Hello,

We build small robot arms that load our own machine tools. We run them ourselves and pay for every repair. For the next arm we need a compact rotary joint actuator, with motor, reduction gear, position sensing and drive electronics in one cylinder. We need 1,500 a year and want to pay no more than 900 euros each.

The joint must give 34 N m rated and 44 N m peak, turn at 30 rpm and carry 10 kg at 0.3 m, with a motor in the 100 W class. A slower variant with a 70 N m peak will follow in the same body, so the structure must carry that now. Play at the load must stay under 0.1 mm.

Our links exist already. The fixed one has an 80 mm seat and six M3 screws on a 74 mm circle. The moving one centres on 60 mm and has sixteen M3 screws on a 54 mm circle, at 18 degree steps with one place missing at each quarter. Both are aluminium and shed heat about as well as a plate of 250 by 250 by 12 mm. We have 80 mm of length, sockets included, and want a mass of 1.0 kg.

Each joint gets 36 V DC through a 10 A fuse. It takes commands over isolated CAN, or as pulse and direction from our older controllers. The halls reach 40 °C, and no grease may drip on the workpieces.

After two months without power the joint must still know its position, even if somebody has pushed the arm. When power fails, the load may sink at up to 30 degrees a second, but it must not fall.

Our technicians should be able to change the electronics in fifteen minutes with hand tools, without opening the gear.

Regards

The designer's answer:

**Torque, speed and play**

Ten kilograms at 0.3 m is 29 N m, which leaves 15 N m of the 44 N m peak for acceleration. At 34 N m and 30 rpm the output delivers 107 W. A 100 W motor can't sustain that, so I treat full torque and full speed as separate continuous duties.

Play of 0.1 mm at 0.3 m is about 1.1 arcminutes. A planetary gear of this ratio needs two stages and usually has several arcminutes of play. A strain wave unit has almost none, and a size 17 unit already has the customer's 74 and 54 mm screw circles. I buy it complete with its crossed roller bearing and output seal, because cutting fine teeth for 1,500 joints a year wouldn't fit the price.

The flexspline has 100 teeth and is held. The circular spline has 102 and is the output, so the ratio is 102 / 2 = 51. The motor then runs at 1,530 rpm. With 70% gear efficiency it must give 34 / (51 × 0.7) = 0.95 N m, and 1.23 N m at peak. A 100:1 set would need 3,030 rpm for the same output speed, so I leave that ratio to the slower 70 N m variant.

**Nesting the bearings to save length**

Gear, motor and electronics lie in a row. If the front bearing and shaft seal had their own place in that row, their 14 mm boss would bring the joint to 85 mm. I put the boss, 28 mm across, inside the flexspline's 41.4 mm bore. The rear bearing reaches into the rotor's cup in the same way. The body is then 65.3 mm long, or 71.0 mm over the power socket.

An outside rotor would have a larger air-gap radius, but its stator would sit on a central hub and shed its heat through a thin web. I choose an inside rotor, with the 67 mm stator bonded straight into the housing.

**Copper, heat and the housing**

The stack is 26 sheets of 0.5 mm electrical steel with 18 slots. It surrounds 20 magnets across a 0.4 mm gap. Fifty turns of 0.475 mm wire on each tooth should give 0.18 N m per ampere, so 34 N m takes 5.3 A. With 0.65 ohm between leads the copper loses 3 × 5.3² × 0.325 = 27 W cold, and I estimate 38 W hot, with more resistance and weaker magnets. I allow 0.3 K/W from winding to housing and 0.9 K/W from there to the air. That makes 38 × 1.2 = 46 K, or about 85 °C in a 40 °C hall. Epoxy potting fills the slots to reach the first figure, and a thermistor between the coils limits the current.

The gear's loss limits continuous torque at full speed to 100 × 0.7 / 3.14 = 22 N m.

Housing, bearing plate and rear cover are 6061-T6, turned from bar and anodised. Die castings would need tools, and their seats would still have to be turned. Three 3 mm grooves in the housing add outside area.

**Keeping the cam true**

The gear lets its cam stray only 0.02 mm from centre. The housing's stator seat and front bearing seat are therefore turned in one chucking, and the gear register, on the other side, is turned true to them. The plate carries the rear bearing and centres with a 67.05 mm spigot in the 67.06 mm stator seat. The gear's flange screws are tightened while the cam turns.

The cam pushes along the shaft with an estimated 80 N. The front 6901 bearing takes this both ways, between shoulders and circlips. The rear 698 floats under a wave washer. The shaft is stainless 303, so that it doesn't lead the rotor's field to the encoder. The cam is keyed and lightly pressed onto a 10.013 mm seat, and the M3 thread in the shaft's end draws it on.

For the 70 N m variant, the brim carries 70 / 0.037 = 1.9 kN at its screw circle. With friction of 0.15 that needs 12.6 kN of clamping, or 0.8 kN from each of sixteen M3 screws: six of ours, six of the customer's and four in the gear unit. At the output, 70 / 0.027 = 2.6 kN asks 1.1 kN of each of the customer's sixteen screws. A class 8.8 M3 holds about 2 kN. The weakest joint is the one between the gear's outer ring and the fixed link. Only the customer's six screws clamp it, and 12.6 / 6 = 2.1 kN each calls for class 12.9 there.

**Electronics that come out from behind**

One 60 mm board carries the driver and a 15-bit angle sensor, which faces a magnet on the shaft across 2.6 mm of air. One sensor step is 360 × 3,600 / (32,768 × 51) = 0.8 arcseconds at the output. A second encoder on the output would also see the gear's wind-up, but it costs money and length, so I leave it out.

A 150 mAh cell feeds the turn counter with 0.07 mA, which lasts 150 / 0.07 = 2,140 hours, or 89 days. The cell stands in a bay of the board, in reach once the cover is off.

The motor has no loose leads. A 14-pin plug is potted into the stator, passes through the plate and enters the board's socket. Only the cell's three short leads run inside the joint. A thermal pad takes the transistors' heat to the cover. Outside there is a latching power socket and a nine-way signal socket.

A spring brake would hold the load, but it adds mass and only 9 mm of length is left. The customer accepts sinking, so three transistors short the winding whenever the bridge is off. With no help from gear friction, 29 N m puts 0.58 N m on the motor. The worst case is a driver that has just tripped at 100 °C. With the magnets 6% weaker and the current lagging 14 degrees through the winding's inductance, that torque takes 3.5 A. The winding then loses 3 × 3.5² × 0.43 = 15.8 W, which balances at 27.2 rad/s, or 31 degrees a second at the output. Gear friction need only take a tenth of the torque to bring that down to 28, and at 70% efficiency it should take more.

**Building and repairing it**

The stack is insulated, wound, bonded into the housing and potted. The front bearing and its circlip follow, then the rotor from behind, and the shaft circlip and seal from the front. The plate closes the motor. The gear unit goes on from the front, then the key, the cam and the flange screws. Shield, standoffs, board, cell and cover complete the rear.

Without its board the joint has only gear friction to hold the load, and the arm could fall on the technician. The service kit, one for each workshop and still to be put together, must therefore have a height-adjustable stand with a forked head, rated for 50 kg, or five times the payload. To change the board, a technician sets the stand under the load, unplugs the outside leads, removes four cover screws, unplugs the cell, removes four board screws and pulls the board off its plug. The gear stays closed. The sensor and the turn count are on the board, so a new board needs calibrating and the axis must be referenced. It must also be referenced if the cell is changed with the power off.

**Check against the request**

The model that follows doesn't have a rear sealed against coolant. That need is missed, and must be settled before release.

- 34 and 44 N m: to be tested. The motor can supply both, but common size 17 gears of this ratio allow them only in a high-torque grade, with 34 N m as the limit for average torque and a lower rating for full life. The gear supplier must confirm his unit and its life. 34 N m at 30 rpm is for minutes only.
- 30 rpm and the 100 W class: met at 36 V, with 1,530 rpm at the motor. At 34 N m a hot phase then needs √((160 × 0.06 + 5.3 × 0.43)² + (5.3 × 0.64)²) = 12.4 V, or 12.4 × √6 = 30 V peak between leads.
- 10 kg at 0.3 m: 29 N m, inside the rated torque and to be tested with it.
- 70 N m: the screwed joints hold it by calculation, if the fixed link's six screws are class 12.9. The variant's gear is to be tested.
- Play under 0.1 mm: to be tested on delivered gear units.
- Link interfaces: seats of 80 and 60 mm and screw circles of 74 and 54 mm met. Still to be checked on the existing links is the room for our six screw heads, 2.4 mm high, under the fixed one, and for a 37 mm hub, 0.8 mm proud, under the moving one.
- Length 80 mm: met, 71.0 mm.
- Mass 1.0 kg: missed, at about 1.1 kg. The gear unit alone is 0.52 kg. Can the arm bear the extra 0.1 kg? If not, the supplier must offer a lighter gear unit, probably at a higher price.
- 10 A fuse: met by estimate, (44 × 3.14 / 0.7 + 3 × 6.9² × 0.43) / 36 = 7.2 A at peak. Lowering the load at full speed returns about 55 W, for which I specify a shunt regulator in the arm's feed, 100 W at 41 V.
- CAN, and pulse and direction: provided, all isolated.
- 40 °C: to be tested. The 85 °C depends on the link, and the driver turns the current down from just there, which leaves no margin. That limit must rise to 90 °C, a change that isn't in the model yet. The trip stays at 100 °C, for which the sinking speed is worked out. With the winding at 90 °C and the joint at rest, a loss of 50 / 1.2 = 42 W puts the housing at 40 + 42 × 0.9 = 78 °C. At 22 N m and full speed the gear adds 30 W to about 16 W from the copper. The housing then reaches 40 + 46 × 0.9 = 81 °C, and the limit would let it rise to 90 - 16 × 0.3 = 85 °C. The cell is made for no more than that, so cell and grease are both to be tested at 85 °C. Losses in the stator's iron and the driver come on top of the 46 W. They must be worked out before release, since more than (85 - 81) / 0.9 = 4 W would make the limit cut the 22 N m.
- Grease: to be tested. The mesh is open in front until the moving link closes it on an O-ring in the face groove. That ring is still missing from the parts list, and the existing link must be checked for a flat face over that groove and no openings inside it.
- Two months without power: 89 days by calculation with a new, full cell; to be tested with aged ones. The charger stops above 60 °C, so a joint that always runs hot may not fill its cell. The board must therefore report a cell that isn't full over CAN, which has yet to be specified. The older controllers can't read that, so before any long stop the joint stands under power overnight. Holding its load it loses 13 W at most, which puts the housing at about 40 + 13 × 0.9 = 52 °C, and at 50 mA an empty cell takes little more than 150 / 50 = 3 hours.
- Sinking under 30 degrees a second: 28 by calculation if gear friction takes a tenth of the torque, to be tested with the winding at 100 °C.
- Fifteen-minute board change: to be tested, with setting the stand included.
- 900 euros: not costed, so quotes for all parts are needed before release. The bought gear unit, parts turned from bar, the single encoder and the missing brake serve it.

Two more points stay open. A burnt winding means a new housing with its stator, because potting cools well but can't be undone. The customer pays for repairs, so I must ask whether he can accept this one; if not, the stator needs a mounting that comes apart. Coolant can enter by the plug openings in the cover and by the faces between cover, plate and housing, so the joint isn't for wet places. Machine tools splash coolant, so openings and faces must be sealed unless the customer can keep it off this joint. Still to be worked out are sealed plugs that fit the length, and seals for both faces, where the screws leave no room for an O-ring groove.

design.py (build123d, millimetres) builds the pieces and their assembly, and ends with product, the parts list, where each made piece names the folder of its shop programs. Its other words: bodies: what moves as one, the first standing still; joins: how the copies of a body hold; joints: a tree, each at 0 in the pose drawn; flexible: thin and springy; couples: gears, screws, belts and cables; cables: drawn only; order: each copy with the way it comes from, and how far; show: about six seconds of the product at work; stands: false if it is held, hung or bolted down; mounted: what a wall, door or bench holds; part_of: the larger machine; in_place: wound, tied or threaded where it sits; yearly: how many are made in a year; spec: the ratings, loads, sizes and flows of such a product; drives: what moves each axis; tools: tool points with their payload; unit: two parts of one bought reducer or screw; tolerances: datums, sizes and fits that matter, by piece. Part 1 of 2:

FILE: design.py
"""Strain wave joint actuator, 80 mm: size 17 gear unit 50:1, 100 W brushless motor, absolute encoder and driver.

Every piece is built about z, the axis, which points to the output. A station is a distance along
that axis from the front face of the motor housing.
"""
from math import copysign, cos, radians, sin, tan

from build123d import *


# Body
BODY_D = 80
HOUSING_L, PLATE_L, COVER_L = 24.5, 6.5, 7
EDGE, LEAD_IN, BREAK = 0.3, 0.5, 0.2  # chamfers: outside edges and spigots, seats, small edges
PILOT_PLAY, REGISTER_PLAY = 0.06, 0.01  # off the diameter: the cover's spigot; the fits that centre the shaft in the gear
GLUE_GAP = 0.06  # on the diameter of a bonded seat
PRESS = 0.02  # on the diameter of a pressed hub
SEAT_RUNOUT = 0.02  # of each bearing seat to the fit that is turned in the same chucking
COOLING_GROOVES, COOLING_W, COOLING_PITCH, COOLING_FROM, COOLING_D = 3, 3, 4, -21, 74
M3, M3_PITCH, M3_CLEAR = 3, 0.5, 3.4
M25, M25_PITCH, M25_CLEAR = 2.5, 0.45, 2.7
DRILL_POINT = 140

FRONT_TURN, REAR_TURN, OUTPUT_TURN, ROTOR_TURN = 10, 16, 69.3, 140

# Fixed flange of the size 17 hat-type gear unit: 12 x M3 on a 74 circle, 60 H7 register
FIXED_PCD, FIXED_HOLES, REGISTER_D, REGISTER_H = 74, 12, 60, 1.5
FIXED_THREAD_L, FIXED_DRILL_L = 7, 8.5
BRIM_SCREWS, BRIM_SCREW_TURN = 4, 45
NOTCH_W, WINDOW_H, NOTCH_H = 6.4, 3.5, 2.4
ORING_BORE, ORING_CORD, ORING_GROOVE_W, ORING_GROOVE_H = 63, 1, 1.4, 0.75
ORING_PCD = ORING_BORE + ORING_CORD

# Rear bolt circles, M2.5: the plate is screwed to the housing, the cover to the plate
PLATE_PCD, PLATE_SCREWS, PLATE_SCREW_TURN = 72.5, 7, 45
REAR_THREAD_L, REAR_DRILL_L = 5.8, 6.7
COVER_PCD, COVER_SCREWS = 74, 4
PLATE_CBORE_D, PLATE_CBORE_H = 4.8, 2.7
DOWEL_D, DOWEL_L, DOWEL_R, DOWEL_TURN = 2.5, 12, 37, 225  # ISO 2338
DOWEL_SLIP_D, DOWEL_SEAT_L, DOWEL_DRILL_D, DOWEL_HOLE_L = 2.6, 2.3, 2.2, 2.8  # pressed into the housing to the seat's end; plate and cover slip on
DOWEL_SEAT_D = DOWEL_D - PRESS

# Gear unit
RATIO = 51  # circular spline as output: 102 / (102 - 100)
FLEX_TEETH, SPLINE_TEETH = 100, 102
BRIM_T, OUTER_RING_L, SPLINE_FROM, SPLINE_L = 3, 16, 20, 6.5
OUTER_FACE, OUTPUT_FACE = BRIM_T + OUTER_RING_L, SPLINE_FROM + SPLINE_L
OUTPUT_D, OUTPUT_PCD, OUTPUT_PLACES, SPLINE_SCREWS = 60, 54, 20, 4  # size 17 output: 60 h6, 16 x M3 on a 54 circle
OUTPUT_HOLE_D, SPLINE_POCKET_W, SPLINE_POCKET_H = 3.5, 5.6, 3.1
FACE_GROOVE_ID, FACE_GROOVE_OD, FACE_GROOVE_H = 44.6, 46.2, 0.6  # takes the driven flange's O-ring, 0.7 cord
FLEX_BORE, FLEX_ROOT_D, FLEX_TIP_D = 41.4, 41.9, 42.8  # undeflected, with tips just clear of the spline's
SPLINE_TIP_D, SPLINE_ROOT_D = 42.9, 43.9
TEETH_FROM, FLEX_END = 18, 26.3
DIAPHRAGM_FROM, DIAPHRAGM_T = 2.3, 0.4
SPLINE_PILOT_D, INNER_RING_BORE, INNER_RING_FROM, OUTPUT_THREAD_L = 48, 45, 3.5, 6
ROLLER_PCD, ROLLER_D, ROLLERS, ROLLER_AT, RING_GAP = 60, 4, 44, 8.5, 0.4
LIP_SEAL_D, LIP_SEAL_L = 68, 4.5
HUB_D, HUB_FACE, HUB_T, RECESS_D, RECESS_FLOOR, RECESS_R = 37, 27.3, 1, 20, 24, 1
CAM_MAJOR, CAM_MINOR, CAM_FROM, CAM_W, CAM_BOSS_D = 30, 28.4, 19.8, 6, 18
RACE_T, BALL_D, BALLS, CAM_PLAY = 1, 4, 23, 0.06

# Motor shaft and its bearings
SHAFT_END, SHAFT_END_D, CAM_SHOULDER, CENTRE_D = 23.7, 10, 15, 3.8
SHAFT_THREAD_L, SHAFT_DRILL_L = 5, 7  # M3 for drawing the cam on, depth
KEY_W, KEY_L, KEYWAY_H, HUB_KEYWAY_H = 3, 8, 1.8, 1.4  # DIN 6885 A 3 x 3 x 8
FRONT_BORE, FRONT_OD, FRONT_W, FRONT_AT = 12, 24, 6, 1.5  # bearing 6901
REAR_BORE, REAR_OD, REAR_W, REAR_AT = 8, 19, 6, -22  # bearing 698
BORE_CLIP_D, BORE_CLIP_T, SHAFT_CLIP_D, SHAFT_CLIP_T, CLIP_PLAY = 25.2, 1.2, 11.5, 1, 0.1  # DIN 472 24 and DIN 471 12
SEAL_OD, SEAL_W, SEAL_AT = 22, 5, 9  # shaft seal 12 x 22 x 5
SEAL_LAND_D, SEAL_GRIP = 11.95, 0.2  # the front bearing clears the land; the seal is oversize at rim and lip
FRONT_SEAT_D = FRONT_OD - 0.015  # N7
FRONT_BOSS_D, FRONT_LIP_D, WEB_BACK, WEB_GUSSET = 28, 20, -1.5, 2.4
REAR_BOSS_D, REAR_LIP_D, WAVE_GAP = 23, 14, 1.6
COLLAR_D, COLLAR_BACK, SHAFT_WAIST_D, SHAFT_BACK = 14, -0.5, 9.9, -24.5
BOSS_END = SEAL_AT + SEAL_W

# Motor: 18 slots, 20 poles, 50 turns of 0.475 wire a tooth, two branches a phase, in star: 0.65 ohm and 0.8 mH between leads, 0.18 N m an ampere rms.
# It is needle wound: beside the needle's lane each coil has 17 mm2, of which its enamelled turns take 13.5.
STATOR_D, STATOR_BORE, STATOR_FRONT, COIL_ROOM_D = 67, 44, -6, 65.6
LAMINATIONS, LAMINATION_T, SLOTS = 26, 0.5, 18
TOOTH_W, TOOTH_SHOE, TOOTH_ROOT, SLOT_MOUTH, SLOT_R = 3.4, 23, 31.3, 2.4, 0.3
STACK_NOTCH_W, STACK_NOTCH_AT = 1.6, 32.3  # two, behind teeth: they line the sheets up and take the insulators' pegs
INSULATOR_D, INSULATOR_BORE, INSULATOR_T, LINER_T = 65.2, 44.6, 0.7, 0.2
POST_W, POST_T, POST_H, PEG_T, PEG_L, MOULDED_PLAY = 3, 0.9, 1.2, 0.8, 2, 0.1
EAR_AT, EAR_D, EAR_SEAT_D, EAR_SEAT_H, EAR_TURN = 30.6, 5.4, 5.6, 2.1, 90
NEEDLE_LANE, END_TURN_H, END_TURN_R = 1.4, 2.2, 1.4
LEAD_RING_BORE, LEAD_RING_T, POTTING_SKIN = 61.6, 0.9, 0.3
THERMISTOR_R, THERMISTOR_TURN, BEAD_D, BEAD_L, BEAD_LEG = 26.2, -20, 1.3, 3, 2  # in the lane under the plug's last two pins
POLES, MAGNET_T, MAGNET_ARC, AIR_GAP = 20, 2, 15, 0.4
SPACER_D, SPACER_T, FINGER_W, FINGER_L = 42.4, 1, 0.9, 2.5
YOKE_BORE, YOKE_WEB, YOKE_HUB_D, YOKE_LIP_D, YOKE_OVER = 36, 1.5, 17, 40.6, 0.5  # 1.5 T in its wall
YOKE_LIP_T, ROTOR_KEY_AT = 1, -5
STACK_L = LAMINATIONS * LAMINATION_T
STATOR_BACK = STATOR_FRONT - STACK_L
STATOR_SEAT_D = STATOR_D + GLUE_GAP
YOKE_D = STATOR_BORE - 2 * (AIR_GAP + MAGNET_T)
YOKE_FRONT, YOKE_SHOULDER = STATOR_FRONT + YOKE_OVER, STATOR_BACK - SPACER_T
YOKE_BACK = YOKE_SHOULDER - YOKE_LIP_T
ROTOR_SEAT_BACK = ROTOR_KEY_AT - KEY_L / 2 - LEAD_IN
COIL_IN, COIL_OUT = TOOTH_SHOE + LINER_T, TOOTH_ROOT - LINER_T
COIL_EYE_W, COIL_EYE_L = TOOTH_W + 2 * LINER_T, STACK_L + 2 * INSULATOR_T
COIL_BACK = STATOR_BACK - INSULATOR_T - END_TURN_H
POTTING_BACK = COIL_BACK - POTTING_SKIN

# Bearing plate and rear cover
PLATE_SPIGOT_H, PLATE_POCKET_D, PLATE_POCKET_H = 2, 66, 5.3
COVER_SPIGOT_H, COVER_POCKET_D, COVER_FLOOR_T = 1.5, 64, 1.2
PLUG_WINDOW, PLUG_WINDOW_R = (8.6, 21.4), 2.1
CAN_POCKET_AT, CAN_POCKET, CAN_POCKET_H = (18, 0), (10, 30), 1.8  # for the tops of the bulk capacitors
PLATE_SPIGOT_D = STATOR_SEAT_D - REGISTER_PLAY  # H6/js6, finish-turned and masked; the screws draw a tight one home
PLATE_BACK = -HOUSING_L - PLATE_L
PLATE_FLOOR = PLATE_BACK + PLATE_POCKET_H
COVER_BACK = PLATE_BACK - COVER_L

# Encoder
HOLDER_D, HOLDER_L, STEM_D, STEM_L, STEM_HOLE_L = 8, 3.3, 4, 3.5, 5.5  # 2.6 of air to the chip, which sees 45 mT
SENSE_MAGNET_D, SENSE_MAGNET_T = 6, 2.5
SHIELD_D, SHIELD_T, SHIELD_BORE = 61, 0.46, 14
SHIELD_NOTCH_X, SHIELD_NOTCH_W = 13, 30  # clears the phase plug and the bulk capacitors

# Driver board: places are x, y on the board, whose top faces the motor
BOARD_D, BOARD_T, BOARD_PCD, BOARD_SCREWS = 60, 1.6, 53, 4
BOARD_SCREW_TURN, STANDOFF_L, STANDOFF_AF, STUD_L = 45, 6, 4, 3
BAY_X, BAY_W, NOTCH_R = -16, 23, 1  # the backup cell stands in this bay, within reach once the cover is off
MOSFETS, MOSFET_X, MOSFET_PITCH, MOSFET_W, MOSFET_H = 6, 8.5, 4.4, 3.3, 1
PAD_W, PAD_L, PAD_T = 6, 28, 2.5
PIN_W, PIN_HOLE_D, PIN_TAIL = 0.64, 1, 1.4  # square pins of the through-hole sockets
POWER_AT, POWER_SIZE, POWER_PITCH, POWER_LATCH = (0, -22.3), (10, 7.4, 9.9), 3, 1.4  # Micro-Fit 3.0, 2 x 2, upright; its mouth and latch stand clear of the cover
SIGNAL_AT, SIGNAL_SIZE = (0, 24.5), (14.5, 4.25, 4.05)  # JST GH, 9 ways
PHASE_PITCH, PHASE_ROWS, PHASE_X = 2.54, 7, 25  # pin strip of 2 x 7: four pins a phase, two for the thermistor
PLUG_BASE_H, PLUG_PIN_L, PLUG_COLLAR_T, PLUG_COLLAR_H, PHASE_SOCKET_H = 3.6, 5, 1, 2, 5
POWER_PEGS, PEG_HOLE_D = [(x, 2.4) for x in (-4.5, 4.5)], 1  # they take the plug's push and pull off the solder
POWER_WINDOW, SIGNAL_WINDOW, WINDOW_R = (11.6, 10.8), (16.5, 7), 1.7
CAPACITORS_AT, CAPACITOR_D, CAPACITOR_H = [(16.8, y) for y in (-11.1, -3.7, 3.7, 11.1)], 6.3, 7.7
CELL_X, CELL_SIZE, CELL_TAPE_T = -22.5, (12, 22, 8), 1  # pouch 801220 with its protection board
CELL_SOCKET_AT, CELL_SOCKET, CELL_PLUG = (-11.8, 14), (4.5, 5.4, 1.55), (3.6, 4, 1.3)  # Pico-EZmate, 3 ways, pressed in from behind
LEADS, LEAD_PITCH, LEAD_D = 3, 1.2, 0.6  # the cell's
SHIELD_BACK = PLATE_FLOOR - SHIELD_T
BOARD_TOP = SHIELD_BACK - STANDOFF_L
BOARD_BACK = BOARD_TOP - BOARD_T
MOSFETS_AT = [(MOSFET_X, (k - (MOSFETS - 1) / 2) * MOSFET_PITCH) for k in range(MOSFETS)]
PHASE_AT, PHASE_SIZE = (PHASE_X, -PHASE_PITCH / 2), (2 * PHASE_PITCH, PHASE_ROWS * PHASE_PITCH)
CELL_PLUG_AT = (CELL_SOCKET_AT[0] - CELL_SOCKET[0] / 2, CELL_SOCKET_AT[1], BOARD_BACK - CELL_SOCKET[2] + CELL_PLUG[2] / 2)
WINDOWS = [((POWER_AT[0], POWER_AT[1] + POWER_LATCH / 2), POWER_WINDOW), (SIGNAL_AT, SIGNAL_WINDOW)]

UP = (Align.CENTER, Align.CENTER, Align.MIN)
DOWN = (Align.CENTER, Align.CENTER, Align.MAX)
OVER = Rot(180, 0, 0)
PLUG_PLACE, THERMISTOR_PLACE = Pos(*PHASE_AT, COIL_BACK), Rot(0, 0, THERMISTOR_TURN) * Pos(THERMISTOR_R, 0, COIL_BACK)


def polar(r, angle):
    return r * cos(radians(angle)), r * sin(radians(angle))


def spaced(count, first=0):
    """Angles evenly spaced round the axis."""
    return [first + k * 360 / count for k in range(count)]


def chamfered(corners):
    """Corners (diameter, z) or (diameter, z, chamfer) of a closed half section, as points (radius, z)."""
    at, points = [Vector(c[0] / 2, c[1]) for c in corners], []
    for k, corner in enumerate(corners):
        if len(corner) == 2:
            points.append(at[k])
        else:
            points += [at[k] + (beside - at[k]).normalized() * corner[2] for beside in (at[k - 1], at[(k + 1) % len(at)])]
    return [(p.X, p.Y) for p in points]


def section(*corners):
    """The sketch of a half section, to be revolved about z."""
    with BuildSketch(Plane.XZ) as sketch:
        Polygon(*chamfered(corners), align=None)
    return sketch.sketch


def ring(inside, outside, back, front):
    """The half section of a plain ring or groove."""
    return section((inside, back), (outside, back), (outside, front), (inside, front))


def notches(z, pcd, width, angles, rim=None):
    """The sketch of round-ended pockets that run from a bolt circle out through the rim; given the rim, their mouths are chamfered."""
    with BuildSketch(Plane.XY.offset(z)) as sketch:
        for angle in angles:
            with Locations(Rot(0, 0, angle) * Pos(pcd / 2 + width, 0)):
                SlotCenterToCenter(2 * width, width)
            if rim:
                x, y = mouth_of(rim, width), width / 2
                with Locations(Rot(0, 0, angle)):
                    Polygon((x, -y), (x + 1, -y - 1), (x + 1, y + 1), (x, y), align=None)
    return sketch.sketch


def mouth_of(rim, width):
    """How far from the axis the chamfer at such a pocket's mouth begins."""
    return (rim ** 2 - width ** 2) ** 0.5 / 2 - EDGE


def teeth(z, count, root_d, tip_d):
    """The sketch inside a circle of straight-flanked teeth."""
    pitch = 360 / count
    form = [(root_d, -0.36), (tip_d, -0.14), (tip_d, 0.14), (root_d, 0.36)]
    with BuildSketch(Plane.XY.offset(z)) as sketch:
        Polygon(*[polar(d / 2, angle + part * pitch) for angle in spaced(count) for d, part in form], align=None)
    return sketch.sketch


def slot_outline(inset=0):
    """Corners of the stator slot that lies on +x, with its walls moved in by inset."""
    half = 180 / SLOTS
    side, shoe, root = TOOTH_W / 2 + inset, TOOTH_SHOE + inset, TOOTH_ROOT - inset
    flank = [Vector(r, -side).rotate(Axis.Z, half) for r in (shoe, root)]
    mouth = (shoe - SLOT_MOUTH / 2 * sin(radians(half))) / cos(radians(half))
    upper = [(STATOR_BORE / 2 - 1, SLOT_MOUTH / 2), (mouth, SLOT_MOUTH / 2), *[(p.X, p.Y) for p in flank]]
    return [(x, -y) for x, y in upper] + [(root / cos(radians(half)), 0)] + upper[::-1]


def slots(z, inset=0):
    """The sketch of all stator slots."""
    with BuildSketch() as slot:
        Polygon(*slot_outline(inset), align=None)
        if not inset:
            fillet(slot.vertices().filter_by(lambda v: abs(v.Y) > SLOT_MOUTH / 2 + 0.01), SLOT_R)
    with BuildSketch(Plane.XY.offset(z)) as sketch:
        with PolarLocations(0, SLOTS):
            add(slot.sketch)
    return sketch.sketch


def race_groove():
    """The half section that the crossed rollers sweep."""
    reach = (ROLLER_D + 0.04) / 2 ** 0.5
    return section((ROLLER_PCD - 2 * reach, ROLLER_AT), (ROLLER_PCD, ROLLER_AT - reach), (ROLLER_PCD + 2 * reach, ROLLER_AT), (ROLLER_PCD, ROLLER_AT + reach))


FIXED_ANGLES = spaced(FIXED_HOLES)
BRIM_ANGLES = spaced(BRIM_SCREWS, BRIM_SCREW_TURN)
PLATE_ANGLES = spaced(PLATE_SCREWS, PLATE_SCREW_TURN)
COVER_ANGLES = spaced(COVER_SCREWS)
BOARD_ANGLES = spaced(BOARD_SCREWS, BOARD_SCREW_TURN)
SPLINE_ANGLES = spaced(SPLINE_SCREWS)
OUTPUT_ANGLES = [angle for angle in spaced(OUTPUT_PLACES) if angle not in SPLINE_ANGLES]
REAR_SKEW = REAR_TURN - FRONT_TURN
EAR_ANGLES = spaced(2, EAR_TURN)
EAR_SEAT_ANGLES = [angle + REAR_SKEW for angle in EAR_ANGLES]


def circle_of(pcd, angles, z):
    return [(*polar(pcd / 2, angle), z) for angle in angles]


def point_of(d):
    """How far a drill's point runs on beyond its full diameter."""
    return d / 2 / tan(radians(DRILL_POINT / 2))


def tapped(d, pitch, thread_l, drill_l):
    """A blind tapped hole that goes down from z = 0: thread, then tap drill."""
    with BuildPart() as hole:
        core = d - pitch
        revolve(section((0, 0), (d, 0), (d, -thread_l), (core, -thread_l), (core, -drill_l), (0, -drill_l - point_of(core))), Axis.Z)
    return hole.part


# ---------------------------------------------------------------- made pieces

def make_motor_housing():
    with BuildPart() as housing:
        revolve(section(
            (STATOR_SEAT_D, -HOUSING_L, LEAD_IN), (BODY_D, -HOUSING_L, BREAK), (BODY_D, 0, EDGE),
            (REGISTER_D - REGISTER_PLAY, 0), (REGISTER_D - REGISTER_PLAY, REGISTER_H, EDGE),
            (FRONT_BOSS_D, REGISTER_H), (FRONT_BOSS_D, BOSS_END, LEAD_IN),
            (SEAL_OD, BOSS_END, LEAD_IN), (SEAL_OD, SEAL_AT), (FRONT_LIP_D, SEAL_AT),
            (FRONT_LIP_D, FRONT_AT + FRONT_W), (FRONT_SEAT_D, FRONT_AT + FRONT_W), (FRONT_SEAT_D, WEB_BACK, EDGE),
            (COIL_ROOM_D, WEB_BACK, WEB_GUSSET), (COIL_ROOM_D, STATOR_FRONT), (STATOR_SEAT_D, STATOR_FRONT)), Axis.Z)
        # cooling grooves with broken edges
        for k in range(COOLING_GROOVES):
            back = COOLING_FROM + k * COOLING_PITCH
            front = back + COOLING_W
            revolve(section((COOLING_D, back), (BODY_D - 2 * BREAK, back), (BODY_D, back - BREAK),
                            (BODY_D, front + BREAK), (BODY_D - 2 * BREAK, front), (COOLING_D, front)), Axis.Z, mode=Mode.SUBTRACT)
        # circlip groove and O-ring groove
        revolve(ring(FRONT_LIP_D, BORE_CLIP_D, FRONT_AT - BORE_CLIP_T - CLIP_PLAY, FRONT_AT), Axis.Z, mode=Mode.SUBTRACT)
        revolve(ring(ORING_PCD - ORING_GROOVE_W, ORING_PCD + ORING_GROOVE_W, -ORING_GROOVE_H, 0), Axis.Z, mode=Mode.SUBTRACT)
        # side windows: they take the heads of the brim screws, which clock the gear unit
        extrude(notches(0, FIXED_PCD, NOTCH_W, BRIM_ANGLES, BODY_D), amount=-WINDOW_H, mode=Mode.SUBTRACT)
        with Locations(*circle_of(FIXED_PCD, FIXED_ANGLES, 0)):
            add(tapped(M3, M3_PITCH, FIXED_THREAD_L, FIXED_DRILL_L), mode=Mode.SUBTRACT)
        # the rear threads break through the floor of the first groove
        with Locations(*circle_of(PLATE_PCD, spaced(PLATE_SCREWS, PLATE_SCREW_TURN + REAR_SKEW), -HOUSING_L)):
            add(tapped(M25, M25_PITCH, REAR_THREAD_L, REAR_DRILL_L), rotation=(180, 0, 0), mode=Mode.SUBTRACT)
        with Locations((*polar(DOWEL_R, DOWEL_TURN + REAR_SKEW), -HOUSING_L)):
            Cylinder(DOWEL_SEAT_D / 2, DOWEL_SEAT_L, align=UP, mode=Mode.SUBTRACT)
            Cylinder(DOWEL_DRILL_D / 2, DOWEL_HOLE_L, align=UP, mode=Mode.SUBTRACT)
        # the insulator's ears drop into two scallops in the stator's shoulder
        with Locations(*circle_of(2 * EAR_AT, EAR_SEAT_ANGLES, STATOR_FRONT)):
            Cylinder(EAR_SEAT_D / 2, EAR_SEAT_H, align=UP, mode=Mode.SUBTRACT)
    return housing.part


PLATE_WEB_BACK = PLATE_POCKET_H - PLATE_L
PLATE_BOSS_END = REAR_AT + REAR_W + HOUSING_L
PLATE_SEAT_FLOOR = REAR_AT - WAVE_GAP + HOUSING_L
# The outer ring slides under the wave washer. Seat and spigot let the cam stray 0.008, and the gear's register 0.005, of the 0.02 that the gear allows.
PLATE_SEAT_D = REAR_OD + REGISTER_PLAY


def make_bearing_plate():
    """The intermediate ring; z = 0 is the face that lies on the housing."""
    with BuildPart() as plate:
        revolve(section(
            (PLATE_POCKET_D, -PLATE_L, EDGE), (BODY_D, -PLATE_L, BREAK), (BODY_D, 0, BREAK),
            (PLATE_SPIGOT_D, 0), (PLATE_SPIGOT_D, PLATE_SPIGOT_H, EDGE),
            (REAR_BOSS_D, PLATE_SPIGOT_H), (REAR_BOSS_D, PLATE_BOSS_END, EDGE),
            (PLATE_SEAT_D, PLATE_BOSS_END, LEAD_IN), (PLATE_SEAT_D, PLATE_SEAT_FLOOR), (REAR_LIP_D, PLATE_SEAT_FLOOR),
            (REAR_LIP_D, PLATE_WEB_BACK), (PLATE_POCKET_D, PLATE_WEB_BACK)), Axis.Z)
        with Locations(*circle_of(PLATE_PCD, PLATE_ANGLES, 0)):
            Hole(M25_CLEAR / 2)
        with Locations(*circle_of(PLATE_PCD, PLATE_ANGLES, -PLATE_L)):
            Cylinder(PLATE_CBORE_D / 2, PLATE_CBORE_H, align=UP, mode=Mode.SUBTRACT)
        with Locations(polar(DOWEL_R, DOWEL_TURN)):
            Hole(DOWEL_SLIP_D / 2)
        with Locations(*circle_of(COVER_PCD, COVER_ANGLES, 0), *circle_of(BOARD_PCD, BOARD_ANGLES, 0)):
            Hole(M25 / 2)
        # the motor's plug stands in this window
        with BuildSketch():
            with Locations(PHASE_AT):
                RectangleRounded(*PLUG_WINDOW, PLUG_WINDOW_R)
        extrude(amount=PLATE_L, both=True, mode=Mode.SUBTRACT)
        with BuildSketch(Plane.XY.offset(PLATE_WEB_BACK)):
            with Locations(CAN_POCKET_AT):
                RectangleRounded(*CAN_POCKET, PLUG_WINDOW_R)
        extrude(amount=CAN_POCKET_H, mode=Mode.SUBTRACT)
    return plate.part


def make_rear_cover():
    """z = 0 is the face that lies on the bearing plate."""
    with BuildPart() as cover:
        revolve(section(
            (0, -COVER_L), (BODY_D, -COVER_L, EDGE), (BODY_D, 0, EDGE),
            (PLATE_POCKET_D - PILOT_PLAY, 0), (PLATE_POCKET_D - PILOT_PLAY, COVER_SPIGOT_H, EDGE),
            (COVER_POCKET_D, COVER_SPIGOT_H, BREAK), (COVER_POCKET_D, COVER_FLOOR_T - COVER_L), (0, COVER_FLOOR_T - COVER_L)), Axis.Z)
        extrude(notches(-COVER_L, COVER_PCD, NOTCH_W, COVER_ANGLES, BODY_D), amount=NOTCH_H, mode=Mode.SUBTRACT)
        with Locations(*circle_of(COVER_PCD, COVER_ANGLES, 0)):
            Hole(M25_CLEAR / 2)
        with Locations(polar(DOWEL_R, DOWEL_TURN)):
            Hole(DOWEL_SLIP_D / 2)
        # windows for the power and signal plugs, chamfered where the leads leave
        with BuildSketch(Plane.XY.offset(-COVER_L)):
            for place, size in WINDOWS:
                with Locations(place):
                    RectangleRounded(*size, WINDOW_R)
        extrude(amount=COVER_FLOOR_T, mode=Mode.SUBTRACT)
        chamfer(cover.edges(Select.LAST).group_by(Axis.Z)[0], LEAD_IN)
    return cover.part


HUB_SEAT_D = SHAFT_END_D + PRESS
JOURNAL_FIT = 0.005  # k5 under the bearings
CAM_FIT = 0.013  # n5 in the cam's bore, which is ordered H6
CAM_SEAT_D = SHAFT_END_D + CAM_FIT
CAM_KEY_AT = SHAFT_END - KEY_L / 2
KEYWAY_FLOOR, KEYWAY_W = SHAFT_END_D / 2 - KEYWAY_H, KEY_W - PRESS  # P9


def make_motor_shaft():
    """Non-magnetic, so that the rotor's field doesn't reach the encoder. z is the station; the keyways face +x."""
    with BuildPart() as shaft:
        revolve(section(
            (0, SHAFT_BACK + STEM_HOLE_L + point_of(STEM_D)), (STEM_D, SHAFT_BACK + STEM_HOLE_L), (STEM_D, SHAFT_BACK, EDGE),
            (REAR_BORE + JOURNAL_FIT, SHAFT_BACK, EDGE), (REAR_BORE + JOURNAL_FIT, REAR_AT + REAR_W),
            (SHAFT_WAIST_D, REAR_AT + REAR_W), (SHAFT_WAIST_D, ROTOR_SEAT_BACK - LEAD_IN), (HUB_SEAT_D, ROTOR_SEAT_BACK), (HUB_SEAT_D, COLLAR_BACK),
            (COLLAR_D, COLLAR_BACK), (COLLAR_D, FRONT_AT),
            (FRONT_BORE + JOURNAL_FIT, FRONT_AT), (FRONT_BORE + JOURNAL_FIT, FRONT_AT + FRONT_W), (SEAL_LAND_D, FRONT_AT + FRONT_W), (SEAL_LAND_D, CAM_SHOULDER, EDGE),
            (CAM_SEAT_D, CAM_SHOULDER), (CAM_SEAT_D, SHAFT_END, EDGE), (CENTRE_D, SHAFT_END), (0, SHAFT_END - CENTRE_D / 2)), Axis.Z)
        revolve(ring(SHAFT_CLIP_D, COLLAR_D, FRONT_AT + FRONT_W, FRONT_AT + FRONT_W + SHAFT_CLIP_T + CLIP_PLAY), Axis.Z, mode=Mode.SUBTRACT)
        with Locations((0, 0, SHAFT_END)):
            add(tapped(M3, M3_PITCH, SHAFT_THREAD_L, SHAFT_DRILL_L), mode=Mode.SUBTRACT)
        # the rotor's keyway is closed, the cam's runs out at the end
        with BuildSketch(Plane.YZ.offset(KEYWAY_FLOOR)):
            with Locations((0, ROTOR_KEY_AT)):
                SlotOverall(KEY_L, KEYWAY_W, rotation=90)
            with Locations((0, SHAFT_END)):
                SlotOverall(2 * KEY_L, KEYWAY_W, rotation=90)
        extrude(amount=KEY_W, mode=Mode.SUBTRACT)
    return shaft.part


HUB_KEYWAY_TO, HUB_KEYWAY_W = SHAFT_END_D / 2 + HUB_KEYWAY_H, KEY_W + 0.04  # D10


def make_rotor_yoke():
    """A cup that closes the magnets' flux and is open toward the rear bearing"""
    with BuildPart() as yoke:
        revolve(section(
            (SHAFT_END_D, COLLAR_BACK, EDGE), (SHAFT_END_D, YOKE_FRONT - YOKE_WEB), (YOKE_BORE, YOKE_FRONT - YOKE_WEB),
            (YOKE_BORE, YOKE_BACK, EDGE), (YOKE_LIP_D, YOKE_BACK, BREAK), (YOKE_LIP_D, YOKE_SHOULDER),
            (YOKE_D - GLUE_GAP, YOKE_SHOULDER), (YOKE_D - GLUE_GAP, YOKE_FRONT, EDGE),
            (YOKE_HUB_D, YOKE_FRONT), (YOKE_HUB_D, COLLAR_BACK, EDGE)), Axis.Z)
        with BuildSketch():
            Rectangle(HUB_KEYWAY_TO, HUB_KEYWAY_W, align=(Align.MIN, Align.CENTER))
        extrude(amount=YOKE_BACK, mode=Mode.SUBTRACT)
    return yoke.part


def make_magnet_spacer():
    """A comb that sets the magnets' pitch while their glue cures; they stand on its ring, at z = 0"""
    bore = YOKE_D + MOULDED_PLAY
    with BuildPart() as finger:
        with Locations(((bore + SPACER_D) / 4, 0)):
            Box((SPACER_D - bore) / 2 - BREAK, FINGER_W, FINGER_L, align=UP)
        chamfer(finger.edges().group_by(Axis.Z)[-1].filter_by(Axis.X), EDGE)
    with BuildPart() as spacer:
        revolve(ring(bore, SPACER_D, -SPACER_T, 0), Axis.Z)
        with PolarLocations(0, POLES, MAGNET_ARC / 2 + 180 / POLES):
            add(finger.part)
    return spacer.part


def stack_notch():
    """Corners of the notch in the stack's rim that lies on +x."""
    out, side = STATOR_D / 2 + LEAD_IN, STACK_NOTCH_W / 2
    return [(out, side), (STACK_NOTCH_AT, side), (STACK_NOTCH_AT, -side), (out, -side)]


def make_stator_lamination():
    with BuildSketch() as notch:
        Polygon(*stack_notch(), align=None)
        fillet(notch.vertices().group_by(Axis.X)[0], SLOT_R)
    with BuildPart() as lamination:
        with BuildSketch():
            Circle(STATOR_D / 2)
            Circle(STATOR_BORE / 2, mode=Mode.SUBTRACT)
            with PolarLocations(0, len(EAR_ANGLES), EAR_TURN):
                add(notch.sketch, mode=Mode.SUBTRACT)
        extrude(amount=LAMINATION_T)
        extrude(slots(0), amount=LAMINATION_T, mode=Mode.SUBTRACT)
    return lamination.part


def make_stator_insulator():
    """It lies on the stack at z = 0, and keeps the end turns between its flanges and posts"""
    outward, peg_at = (Align.MIN, Align.CENTER), STACK_NOTCH_AT + MOULDED_PLAY / 2
    with BuildPart() as ear:  # it clocks the stack in the housing, by a peg in the stack's notch; its flat tip takes a gate
        with BuildSketch():
            with Locations((EAR_AT, 0)):
                Circle(EAR_D / 2)
            with Locations((TOOTH_ROOT, 0)):
                Rectangle(peg_at + PEG_T - TOOTH_ROOT, EAR_D, align=outward, mode=Mode.INTERSECT)
        extrude(amount=INSULATOR_T + POST_H)
        with BuildSketch():
            with Locations((peg_at, 0)):
                RectangleRounded(PEG_T, STACK_NOTCH_W - MOULDED_PLAY, SLOT_R, align=outward)
        extrude(amount=-PEG_L)
        chamfer(ear.edges().group_by(Axis.Z)[0], BREAK)
    with BuildPart() as insulator:
        with BuildSketch():
            Circle(INSULATOR_D / 2)
        extrude(amount=INSULATOR_T)
        with BuildSketch():  # flanges on the shoes
            RegularPolygon(TOOTH_SHOE, SLOTS, major_radius=False)
        extrude(amount=INSULATOR_T + END_TURN_H)
        with BuildSketch():  # posts behind the teeth
            with PolarLocations(TOOTH_ROOT, SLOTS, 180 / SLOTS):
                Rectangle(POST_T, POST_W, align=outward)
        extrude(amount=INSULATOR_T + POST_H)
        fillet(insulator.edges().filter_by(GeomType.LINE).filter_by_position(Axis.Z, INSULATOR_T, INSULATOR_T + 0.01), BREAK)
        with PolarLocations(0, len(EAR_ANGLES), EAR_TURN):
            add(ear.part)
        Hole(INSULATOR_BORE / 2)
        extrude(slots(0), amount=INSULATOR_T + END_TURN_H, mode=Mode.SUBTRACT)
    return insulator.part


def make_magnet_holder():
    """z = 0 lies on the shaft's rear end"""
    with BuildPart() as holder:
        revolve(section(
            (0, SENSE_MAGNET_T - HOLDER_L), (SENSE_MAGNET_D + GLUE_GAP, SENSE_MAGNET_T - HOLDER_L), (SENSE_MAGNET_D + GLUE_GAP, -HOLDER_L, EDGE),
            (HOLDER_D, -HOLDER_L, BREAK), (HOLDER_D, 0, BREAK), (STEM_D - GLUE_GAP, 0), (STEM_D - GLUE_GAP, STEM_L, EDGE), (0, STEM_L)), Axis.Z)
    return holder.part


def rim_notch(x, width):
    """The sketch of a notch in shield or board, from x out through the nearer rim."""
    with BuildSketch() as sketch:
        with Locations((x + copysign(width / 2, x), 0)):
            RectangleRounded(width, width, NOTCH_R)
    return sketch.sketch


def phase_pins():
    return GridLocations(PHASE_PITCH, PHASE_PITCH, 2, PHASE_ROWS)


def power_pins():
    return GridLocations(POWER_PITCH, POWER_PITCH, 2, 2)


def make_magnetic_shield():
    """Soft steel between motor and encoder"""
    with BuildPart() as shield:
        Cylinder(SHIELD_D / 2, SHIELD_T, align=UP)
        Hole(SHIELD_BORE / 2)
        with Locations(*circle_of(BOARD_PCD, BOARD_ANGLES, 0)):
            Hole(M25_CLEAR / 2)
        extrude(rim_notch(SHIELD_NOTCH_X, SHIELD_NOTCH_W), amount=SHIELD_T, mode=Mode.SUBTRACT)
    return shield.part


def make_driver_board():
    with BuildPart() as board:
        Cylinder(BOARD_D / 2, BOARD_T, align=UP)
        with Locations(*circle_of(BOARD_PCD, BOARD_ANGLES, 0)):
            Hole(M25_CLEAR / 2)
        with Locations(PHASE_AT), phase_pins():
            Hole(PIN_HOLE_D / 2)
        with Locations(POWER_AT), power_pins():
            Hole(PIN_HOLE_D / 2)
        with Locations(POWER_AT), Locations(*POWER_PEGS):
            Hole(PEG_HOLE_D / 2)
        extrude(rim_notch(BAY_X, BAY_W), amount=BOARD_T, mode=Mode.SUBTRACT)
    return board.part


def make_thermal_pad():
    """Drawn at its free thickness; the cover squeezes it onto the MOSFETs"""
    with BuildPart() as pad:
        with BuildSketch():
            RectangleRounded(PAD_W, PAD_L, NOTCH_R)
        extrude(amount=PAD_T)
    return pad.part


# ---------------------------------------------------------------- the bought gear unit; z is the station

def make_flexspline():
    with BuildPart() as flexspline:
        top = DIAPHRAGM_FROM + DIAPHRAGM_T
        revolve(section(
            (FLEX_BORE, DIAPHRAGM_FROM, LEAD_IN), (REGISTER_D, DIAPHRAGM_FROM), (REGISTER_D, 0, EDGE), (BODY_D, 0, BREAK), (BODY_D, BRIM_T, BREAK),
            (REGISTER_D + 1, BRIM_T), (REGISTER_D, top), (FLEX_ROOT_D + 0.1, top, EDGE), (FLEX_ROOT_D + 0.1, TEETH_FROM), (FLEX_BORE, TEETH_FROM)), Axis.Z)
        with Locations(*circle_of(FIXED_PCD, FIXED_ANGLES + BRIM_ANGLES, 0)):
            Hole(M3_CLEAR / 2)
        with BuildSketch(Plane.XY.offset(TEETH_FROM)):
            add(teeth(0, FLEX_TEETH, FLEX_ROOT_D, FLEX_TIP_D))
            Circle(FLEX_BORE / 2, mode=Mode.SUBTRACT)
        extrude(amount=FLEX_END - TEETH_FROM)
    return flexspline.part


def make_bearing_outer_ring():
    with BuildPart() as outer:
        bore, seat = ROLLER_PCD + 2 * RING_GAP, OUTER_FACE - LIP_SEAL_L
        revolve(section((bore, BRIM_T), (BODY_D, BRIM_T, BREAK), (BODY_D, OUTER_FACE, EDGE),
                        (LIP_SEAL_D, OUTER_FACE, BREAK), (LIP_SEAL_D, seat), (bore, seat)), Axis.Z)
        revolve(race_groove(), Axis.Z, mode=Mode.SUBTRACT)
        revolve(ring(ORING_PCD - ORING_GROOVE_W, ORING_PCD + ORING_GROOVE_W, BRIM_T, BRIM_T + ORING_GROOVE_H), Axis.Z, mode=Mode.SUBTRACT)
        with Locations(*circle_of(FIXED_PCD, FIXED_ANGLES, OUTER_FACE)):
            CounterSinkHole(M3_CLEAR / 2, M3_CLEAR / 2 + BREAK, counter_sink_angle=90)
        with Locations(*circle_of(FIXED_PCD, BRIM_ANGLES, BRIM_T)):
            add(tapped(M3, M3_PITCH, FIXED_THREAD_L, FIXED_DRILL_L), rotation=(180, 0, 0), mode=Mode.SUBTRACT)
    return outer.part


def make_bearing_inner_ring():
    with BuildPart() as inner:
        land, step = ROLLER_PCD - 2 * RING_GAP, OUTER_FACE - LIP_SEAL_L
        revolve(section((INNER_RING_BORE, INNER_RING_FROM, LEAD_IN), (land, INNER_RING_FROM, EDGE), (land, step - LEAD_IN), (OUTPUT_D, step),
                        (OUTPUT_D, SPLINE_FROM, BREAK), (SPLINE_PILOT_D, SPLINE_FROM, EDGE), (SPLINE_PILOT_D, TEETH_FROM - BREAK), (INNER_RING_BORE, TEETH_FROM - BREAK)), Axis.Z)
        revolve(race_groove(), Axis.Z, mode=Mode.SUBTRACT)
        for d, pitch, angles in ((M3, M3_PITCH, OUTPUT_ANGLES), (M25, M25_PITCH, SPLINE_ANGLES)):
            with Locations(*circle_of(OUTPUT_PCD, angles, SPLINE_FROM)):
                add(tapped(d, pitch, OUTPUT_THREAD_L, OUTPUT_THREAD_L + 1), mode=Mode.SUBTRACT)
    return inner.part


def make_crossed_rollers():
    with BuildPart() as rollers:
        revolve(ring(ROLLER_PCD - 1, ROLLER_PCD + 1, ROLLER_AT - 0.5, ROLLER_AT + 0.5), Axis.Z)
        with Locations(*[Rot(0, 0, angle) * Pos(ROLLER_PCD / 2, 0, ROLLER_AT) * Rot(0, 45 * (-1) ** k, 0) for k, angle in enumerate(spaced(ROLLERS))]):
            Cylinder(ROLLER_D / 2, ROLLER_D - 0.2)
    return rollers.part


def make_output_seal():
    with BuildPart() as seal:
        back, face = OUTER_FACE - LIP_SEAL_L, OUTER_FACE - BREAK
        revolve(section((LIP_SEAL_D, back, EDGE), (LIP_SEAL_D, face, BREAK), (OUTPUT_D + 2.4, face, EDGE), (OUTPUT_D, face - 0.6), (OUTPUT_D, face - 1),
                        (OUTPUT_D + 1, face - 1.6), (OUTPUT_D, back + 1.4), (OUTPUT_D, back + 1), (OUTPUT_D + 1.4, back + 0.4), (OUTPUT_D + 2.8, back + 0.4),
                        (OUTPUT_D + 2.8, face - 1.2), (LIP_SEAL_D - 2, face - 1.2), (LIP_SEAL_D - 2, back)), Axis.Z)
    return seal.part


def make_circular_spline():
    with BuildPart() as spline:
        revolve(section((FLEX_BORE, TEETH_FROM), (SPLINE_PILOT_D, TEETH_FROM, EDGE), (SPLINE_PILOT_D, SPLINE_FROM),
                        (OUTPUT_D, SPLINE_FROM, BREAK), (OUTPUT_D, OUTPUT_FACE, EDGE), (FLEX_BORE, OUTPUT_FACE)), Axis.Z)
        revolve(ring(FACE_GROOVE_ID, FACE_GROOVE_OD, OUTPUT_FACE - FACE_GROOVE_H, OUTPUT_FACE), Axis.Z, mode=Mode.SUBTRACT)
        with Locations(*circle_of(OUTPUT_PCD, OUTPUT_ANGLES, OUTPUT_FACE)):
            CounterSinkHole(OUTPUT_HOLE_D / 2, OUTPUT_HOLE_D / 2 + EDGE, counter_sink_angle=90)
        with Locations(*circle_of(OUTPUT_PCD, SPLINE_ANGLES, OUTPUT_FACE)):
            Hole(M25_CLEAR / 2)
        extrude(notches(OUTPUT_FACE, OUTPUT_PCD, SPLINE_POCKET_W, SPLINE_ANGLES), amount=-SPLINE_POCKET_H, mode=Mode.SUBTRACT)
        extrude(teeth(TEETH_FROM, SPLINE_TEETH, SPLINE_TIP_D, SPLINE_ROOT_D), amount=OUTPUT_FACE - TEETH_FROM, mode=Mode.SUBTRACT)
    return spline.part


def make_wave_cam():
    """The two lobes and the keyway lie along x; the hub's disc covers the balls. A split ring under its rim draws the cam off."""
    with BuildPart() as cam:
        revolve(section((0, CAM_SHOULDER), (CAM_BOSS_D, CAM_SHOULDER, LEAD_IN), (CAM_BOSS_D, CAM_FROM), (CAM_MINOR - 2, CAM_FROM),
                        (CAM_MINOR - 2, HUB_FACE - HUB_T), (HUB_D, HUB_FACE - HUB_T), (HUB_D, HUB_FACE), (0, HUB_FACE)), Axis.Z)
        with BuildSketch(Plane.XY.offset(CAM_FROM)):
            Ellipse(CAM_MAJOR / 2, CAM_MINOR / 2)
        extrude(amount=HUB_FACE - HUB_T - CAM_FROM)
        revolve(section((0, CAM_SHOULDER), (SHAFT_END_D + 2 * EDGE, CAM_SHOULDER), (SHAFT_END_D, CAM_SHOULDER + EDGE), (SHAFT_END_D, RECESS_FLOOR),
                        (RECESS_D, RECESS_FLOOR), (RECESS_D, HUB_FACE), (0, HUB_FACE)), Axis.Z, mode=Mode.SUBTRACT)
        fillet(cam.edges().group_by(Axis.Z)[-1], LEAD_IN)
        fillet(cam.edges().filter_by_position(Axis.Z, RECESS_FLOOR - BREAK, RECESS_FLOOR + BREAK).sort_by(SortBy.LENGTH)[-1], RECESS_R)
        with BuildSketch():
            Rectangle(HUB_KEYWAY_TO, HUB_KEYWAY_W, align=(Align.MIN, Align.CENTER))
        extrude(amount=HUB_FACE, mode=Mode.SUBTRACT)
    return cam.part


def make_flexible_bearing():
    """Both races, balls and cage as the cam bends them; the lobes bear on the flexspline's bore."""
    a, b = CAM_MAJOR / 2, CAM_MINOR / 2
    height = (FLEX_BORE - CAM_PLAY - CAM_MAJOR) / 2
    with BuildPart() as bearing:
        for inside, outside, width in ((0, RACE_T, CAM_W), (height - RACE_T, height, CAM_W), (height / 2 - 0.5, height / 2 + 0.5, 1)):
            with BuildSketch(Plane.XY.offset(CAM_FROM + CAM_W / 2)):
                Ellipse(a + outside, b + outside)
                Ellipse(a + inside, b + inside, mode=Mode.SUBTRACT)
            extrude(amount=width / 2, both=True)
        with Locations(*[((a + height / 2) * cos(radians(t)), (b + height / 2) * sin(radians(t)), CAM_FROM + CAM_W / 2) for t in spaced(BALLS, 5)]):
            Sphere(BALL_D / 2, rotation=(0, 20, 35))
    return bearing.part


# ---------------------------------------------------------------- other bought parts

def make_slot_liner():
    """Folded paper in the slot on +x. It runs through the stack and both insulators; z is the station"""
    with BuildPart() as liner:
        with BuildSketch(Plane.XY.offset(STATOR_BACK - INSULATOR_T)) as paper:
            Polygon(*slot_outline(), align=None)
            fillet(paper.vertices().filter_by(lambda v: abs(v.Y) > SLOT_MOUTH / 2 + 0.01), SLOT_R)
            Polygon(*slot_outline(LINER_T), align=None, mode=Mode.SUBTRACT)
        extrude(amount=COIL_EYE_L)
    return liner.part


def make_stator_winding():
    """Eighteen coils, and round their rear heads the ring of their links and star point; z is the station"""
    flank = [(r, r * tan(radians(180 / SLOTS)) - NEEDLE_LANE / 2) for r in (COIL_OUT, COIL_IN)]
    with BuildPart() as coil:
        with BuildSketch(Plane.XY.offset(COIL_BACK)):
            Polygon(*flank, *[(x, -y) for x, y in flank[::-1]], align=None)
        extrude(amount=COIL_EYE_L + 2 * END_TURN_H)
        fillet(coil.edges().filter_by(Plane.YZ, reverse=True), END_TURN_R)
        with Locations((COIL_IN, 0, COIL_BACK + END_TURN_H)):
            Box(STATOR_D, COIL_EYE_W, COIL_EYE_L, align=UP, mode=Mode.SUBTRACT)
    with BuildPart() as winding:
        revolve(ring(LEAD_RING_BORE, INSULATOR_D, COIL_BACK, COIL_BACK + LEAD_RING_T), Axis.Z)
        with PolarLocations(0, SLOTS, 180 / SLOTS):
            add(coil.part)
    return winding.part


def make_thermistor():
    """A glass bead between two coils; its two legs end on the phase plug, at z = 0"""
    with BuildPart() as thermistor:
        revolve(section((0, BEAD_LEG), (BEAD_D, BEAD_LEG), (BEAD_D, BEAD_LEG + BEAD_L, EDGE), (0, BEAD_LEG + BEAD_L)), Axis.Z)
        with GridLocations(BEAD_D / 2, 1, 2, 1):
            Cylinder(0.15, BEAD_LEG, align=UP)
    return thermistor.part


def make_stator_potting():
    """Resin cast round a mandrel: it fills the slots, ties the end turns to the housing and holds the phase plug. z is the station"""
    insulator, liner = make_stator_insulator(), make_slot_liner()
    embedded = [Pos(0, 0, STATOR_FRONT) * insulator, Pos(0, 0, STATOR_BACK) * OVER * insulator, *[Rot(0, 0, angle) * liner for angle in spaced(SLOTS)],
                make_stator_winding(), THERMISTOR_PLACE * make_thermistor(), PLUG_PLACE * make_phase_plug()]
    with BuildPart() as potting:
        revolve(section((0, STATOR_FRONT), (COIL_ROOM_D, STATOR_FRONT), (COIL_ROOM_D, WEB_BACK, WEB_GUSSET), (0, WEB_BACK)), Axis.Z)
        revolve(ring(0, STATOR_SEAT_D, POTTING_BACK, STATOR_BACK), Axis.Z)
        extrude(slots(STATOR_BACK), amount=STACK_L)
        with BuildSketch(Plane.XY.offset(POTTING_BACK)):
            with Locations(PHASE_AT):
                RectangleRounded(*[size + 2 * PLUG_COLLAR_T for size in PHASE_SIZE], PLUG_COLLAR_T)
        extrude(amount=-PLUG_COLLAR_H)
        Hole(STATOR_BORE / 2)
        add(embedded, mode=Mode.SUBTRACT)
    return potting.part


def make_rotor_magnet():
    with BuildPart() as magnet:
        revolve(section((YOKE_D, 0, BREAK), (YOKE_D + 2 * MAGNET_T, 0), (YOKE_D + 2 * MAGNET_T, STACK_L), (YOKE_D, STACK_L, BREAK)), Axis.Z, MAGNET_ARC)
    return magnet.part


def bearing_ring(bore, outside, width, outer):
    """The grooved inner ring of a shielded ball bearing, or its outer ring with the shields and a torus for the balls."""
    land_in, land_out = bore + (outside - bore) * 0.32, outside - (outside - bore) * 0.3
    ball_r = (outside - bore) * 0.13
    with BuildPart() as part:
        if outer:
            revolve(section((land_in + EDGE, EDGE), (land_out, EDGE), (land_out, 0), (outside, 0, EDGE), (outside, width, EDGE),
                            (land_out, width), (land_out, width - EDGE), (land_in + EDGE, width - EDGE)), Axis.Z)
        else:
            revolve(section((bore, 0, EDGE), (land_in, 0), (land_in, width), (bore, width, EDGE)), Axis.Z)
        with Locations((0, 0, width / 2)):
            Torus((bore + outside) / 4, ball_r if outer else ball_r + 0.01, mode=Mode.ADD if outer else Mode.SUBTRACT)
    return part.part

def make_front_inner_ring():
    return bearing_ring(FRONT_BORE, FRONT_OD, FRONT_W, outer=False)


def make_front_outer_ring():
    return bearing_ring(FRONT_BORE, FRONT_OD, FRONT_W, outer=True)


def make_rear_inner_ring():
    return bearing_ring(REAR_BORE, REAR_OD, REAR_W, outer=False)


def make_rear_outer_ring():
    return bearing_ring(REAR_BORE, REAR_OD, REAR_W, outer=True)


def circlip(inside, outside, thickness, lug_r, lug_d, gap):
    with BuildPart() as clip:
        with BuildSketch():
            Circle(outside / 2)
            Circle(inside / 2, mode=Mode.SUBTRACT)
            Rectangle(outside, gap, align=(Align.MIN, Align.CENTER), mode=Mode.SUBTRACT)
            for side in (1, -1):
                y = side * (gap / 2 + lug_d / 2 + BREAK)
                with Locations(((lug_r ** 2 - y ** 2) ** 0.5, y)):
                    Circle(lug_d / 2)
                    Circle(0.6, mode=Mode.SUBTRACT)
        extrude(amount=thickness)
    return clip.part


def make_bore_circlip():
    return circlip(BORE_CLIP_D - 4.6, BORE_CLIP_D, BORE_CLIP_T, lug_r=10.2, lug_d=3.4, gap=4)


def make_shaft_circlip():
    return circlip(SHAFT_CLIP_D, SHAFT_CLIP_D + 3.6, SHAFT_CLIP_T, lug_r=7.5, lug_d=3, gap=1)


def make_shaft_seal():
    """Its lip faces the grease"""
    with BuildPart() as seal:
        rim, lip = SEAL_OD + SEAL_GRIP, SEAL_LAND_D - SEAL_GRIP
        revolve(section((rim, 0, EDGE), (rim, SEAL_W, BREAK), (SEAL_OD - 2.4, SEAL_W), (SEAL_OD - 2.4, 1.3), (FRONT_BORE + 3.4, 1.3), (FRONT_BORE + 3.4, 4.4),
                        (FRONT_BORE + 1, 4.4), (lip, 3.8), (lip, 3.2), (FRONT_BORE + 1.4, 1.8), (FRONT_BORE + 1.4, 0)), Axis.Z)
    return seal.part


def make_wave_washer():
    """Three waves. It is 2.4 high when free, and is drawn 0.2 into each face that it presses on"""
    strip, inside, outside = 0.25, REAR_OD - 4.4, REAR_OD - 0.4
    with BuildPart() as wave:
        for step in range(13):
            z = WAVE_GAP / 2 - (WAVE_GAP + 0.4 - strip) / 2 * cos(radians(30 * step))
            with BuildSketch(Plane.XZ.rotated((0, 0, 10 * step))):
                with Locations(((inside + outside) / 4, z)):
                    Rectangle((outside - inside) / 2, strip)
        loft(ruled=True)
    with BuildPart() as washer:
        with PolarLocations(0, 3):
            add(wave.part)
    return washer.part


def make_key():
    """It lies along z, with its underside at x = 0."""
    with BuildPart() as key:
        with BuildSketch(Plane.YZ):
            SlotOverall(KEY_L, KEY_W, rotation=90)
        extrude(amount=KEY_W)
    return key.part


def make_o_ring():
    with BuildPart() as o_ring:
        Torus(ORING_PCD / 2, ORING_CORD / 2)
    return o_ring.part


def make_dowel():
    with BuildPart() as dowel:
        revolve(section((0, 0), (DOWEL_D, 0, BREAK), (DOWEL_D, DOWEL_L, BREAK), (0, DOWEL_L)), Axis.Z)
    return dowel.part


def make_encoder_magnet():
    with BuildPart() as magnet:
        revolve(section((0, 0), (SENSE_MAGNET_D, 0, BREAK), (SENSE_MAGNET_D, SENSE_MAGNET_T, BREAK), (0, SENSE_MAGNET_T)), Axis.Z)
    return magnet.part


def socket_screw(d, length, head_d, key):
    with BuildPart() as screw:
        revolve(section((0, -length), (d, -length, EDGE), (d, 0), (head_d, 0), (head_d, d, BREAK), (0, d)), Axis.Z)
        with BuildSketch(Plane.XY.offset(d)):
            RegularPolygon(key / 2, 6, major_radius=False)
        extrude(amount=-0.55 * d, mode=Mode.SUBTRACT)
    return screw.part


def pan_screw(d, length, head_d, head_h):
    with BuildPart() as screw:
        revolve(section((0, -length), (d, -length, EDGE), (d, 0), (head_d, 0), (head_d, head_h), (0, head_h)), Axis.Z)
        fillet(screw.edges().sort_by(Axis.Z)[-1], 0.55 * head_h)
        for turn in (0, 90):
            with BuildSketch(Plane.XZ.rotated((0, 0, turn))):
                Polygon((-0.55 * d, head_h), (-0.15 * d, 0.3 * head_h), (0.15 * d, 0.3 * head_h), (0.55 * d, head_h), align=None)
            extrude(amount=0.12 * d, both=True, mode=Mode.SUBTRACT)
    return screw.part


def make_flange_screw():
    return pan_screw(M3, 25, head_d=5.6, head_h=2.4)


def make_cover_screw():
    return pan_screw(M25, 10, head_d=5, head_h=2.1)


def make_board_screw():
    return pan_screw(M25, 5, head_d=5, head_h=2.1)


def make_brim_screw():
    return socket_screw(M3, 8, head_d=5.5, key=2.5)


def make_cap_screw():
    return socket_screw(M25, 8, head_d=4.5, key=2)


STANDOFF_THREAD_L = 4.5


def make_standoff():
    """The hexagon stands on z = 0, the stud points down."""
    with BuildPart() as standoff:
        with BuildSketch():
            RegularPolygon(STANDOFF_AF / 2, 6, major_radius=False)
        extrude(amount=STANDOFF_L)
        revolve(section((0, -STUD_L), (M25, -STUD_L, EDGE), (M25, 0), (0, 0)), Axis.Z)
        with Locations((0, 0, STANDOFF_L)):
            Hole(M25 / 2, STANDOFF_THREAD_L)
    return standoff.part


def make_mosfet():
    with BuildPart() as mosfet:
        Box(MOSFET_W, MOSFET_W, MOSFET_H, align=DOWN)
    return mosfet.part


def make_encoder_chip():
    with BuildPart() as chip:
        Box(3.9, 4.9, 1.75, align=UP)  # SO-8
        with GridLocations(1, 1.27, 1, 4):
            Box(6, 0.4, 0.3, align=UP)
    return chip.part


def make_bulk_capacitor():
    with BuildPart() as capacitor:
        Box(CAPACITOR_D + EDGE, CAPACITOR_D + EDGE, 1, align=UP)
        revolve(section((0, 0), (CAPACITOR_D, 0), (CAPACITOR_D, CAPACITOR_H, EDGE), (0, CAPACITOR_H)), Axis.Z)
    return capacitor.part


def make_backup_cell():
    """The pouch hangs under z = 0; its three leads leave at +y"""
    with BuildPart() as cell:
        Box(*CELL_SIZE, align=DOWN)
        fillet(cell.edges().filter_by(Axis.Z), NOTCH_R)
    return cell.part


def make_cell_tape():
    with BuildPart() as tape:
        Box(*CELL_SIZE[:2], CELL_TAPE_T, align=DOWN)
    return tape.part


def make_signal_socket():
    length, width, height = SIGNAL_SIZE
    with BuildPart() as socket:
        Box(length, width, height, align=DOWN)
        with Locations((0, 0.3, -1)):
            Box(length - 2.4, width - 1.6, height, align=DOWN, mode=Mode.SUBTRACT)
        with Locations((0, -1.5, -1)):
            Box(5, 2, height, align=DOWN, mode=Mode.SUBTRACT)  # the plug's latch
        with GridLocations(1.25, 1, 9, 1):
            Box(0.2, 0.6, height - 1, align=DOWN)
    return socket.part


def make_power_socket():
    """Four shrouded pins, and on +y the ramp for the plug's thumb latch"""
    length, width, height = POWER_SIZE
    with BuildPart() as socket:
        Box(length, width, height, align=DOWN)
        with Locations((0, 0, -2.5)), power_pins():
            Box(2.6, 2.6, height, align=DOWN, mode=Mode.SUBTRACT)
        with Locations((0, 0, BOARD_T + PIN_TAIL)), power_pins():
            Box(PIN_W, PIN_W, height, align=DOWN)
        with Locations(*POWER_PEGS):
            Cylinder(PEG_HOLE_D / 2, BOARD_T + PIN_TAIL, align=UP)
        with BuildSketch(Plane.YZ):
            Polygon((width / 2, 1 - height), (width / 2 + POWER_LATCH, 3 - height), (width / 2, 3 - height), align=None)
        extrude(amount=POWER_LATCH / 2, both=True)
    return socket.part
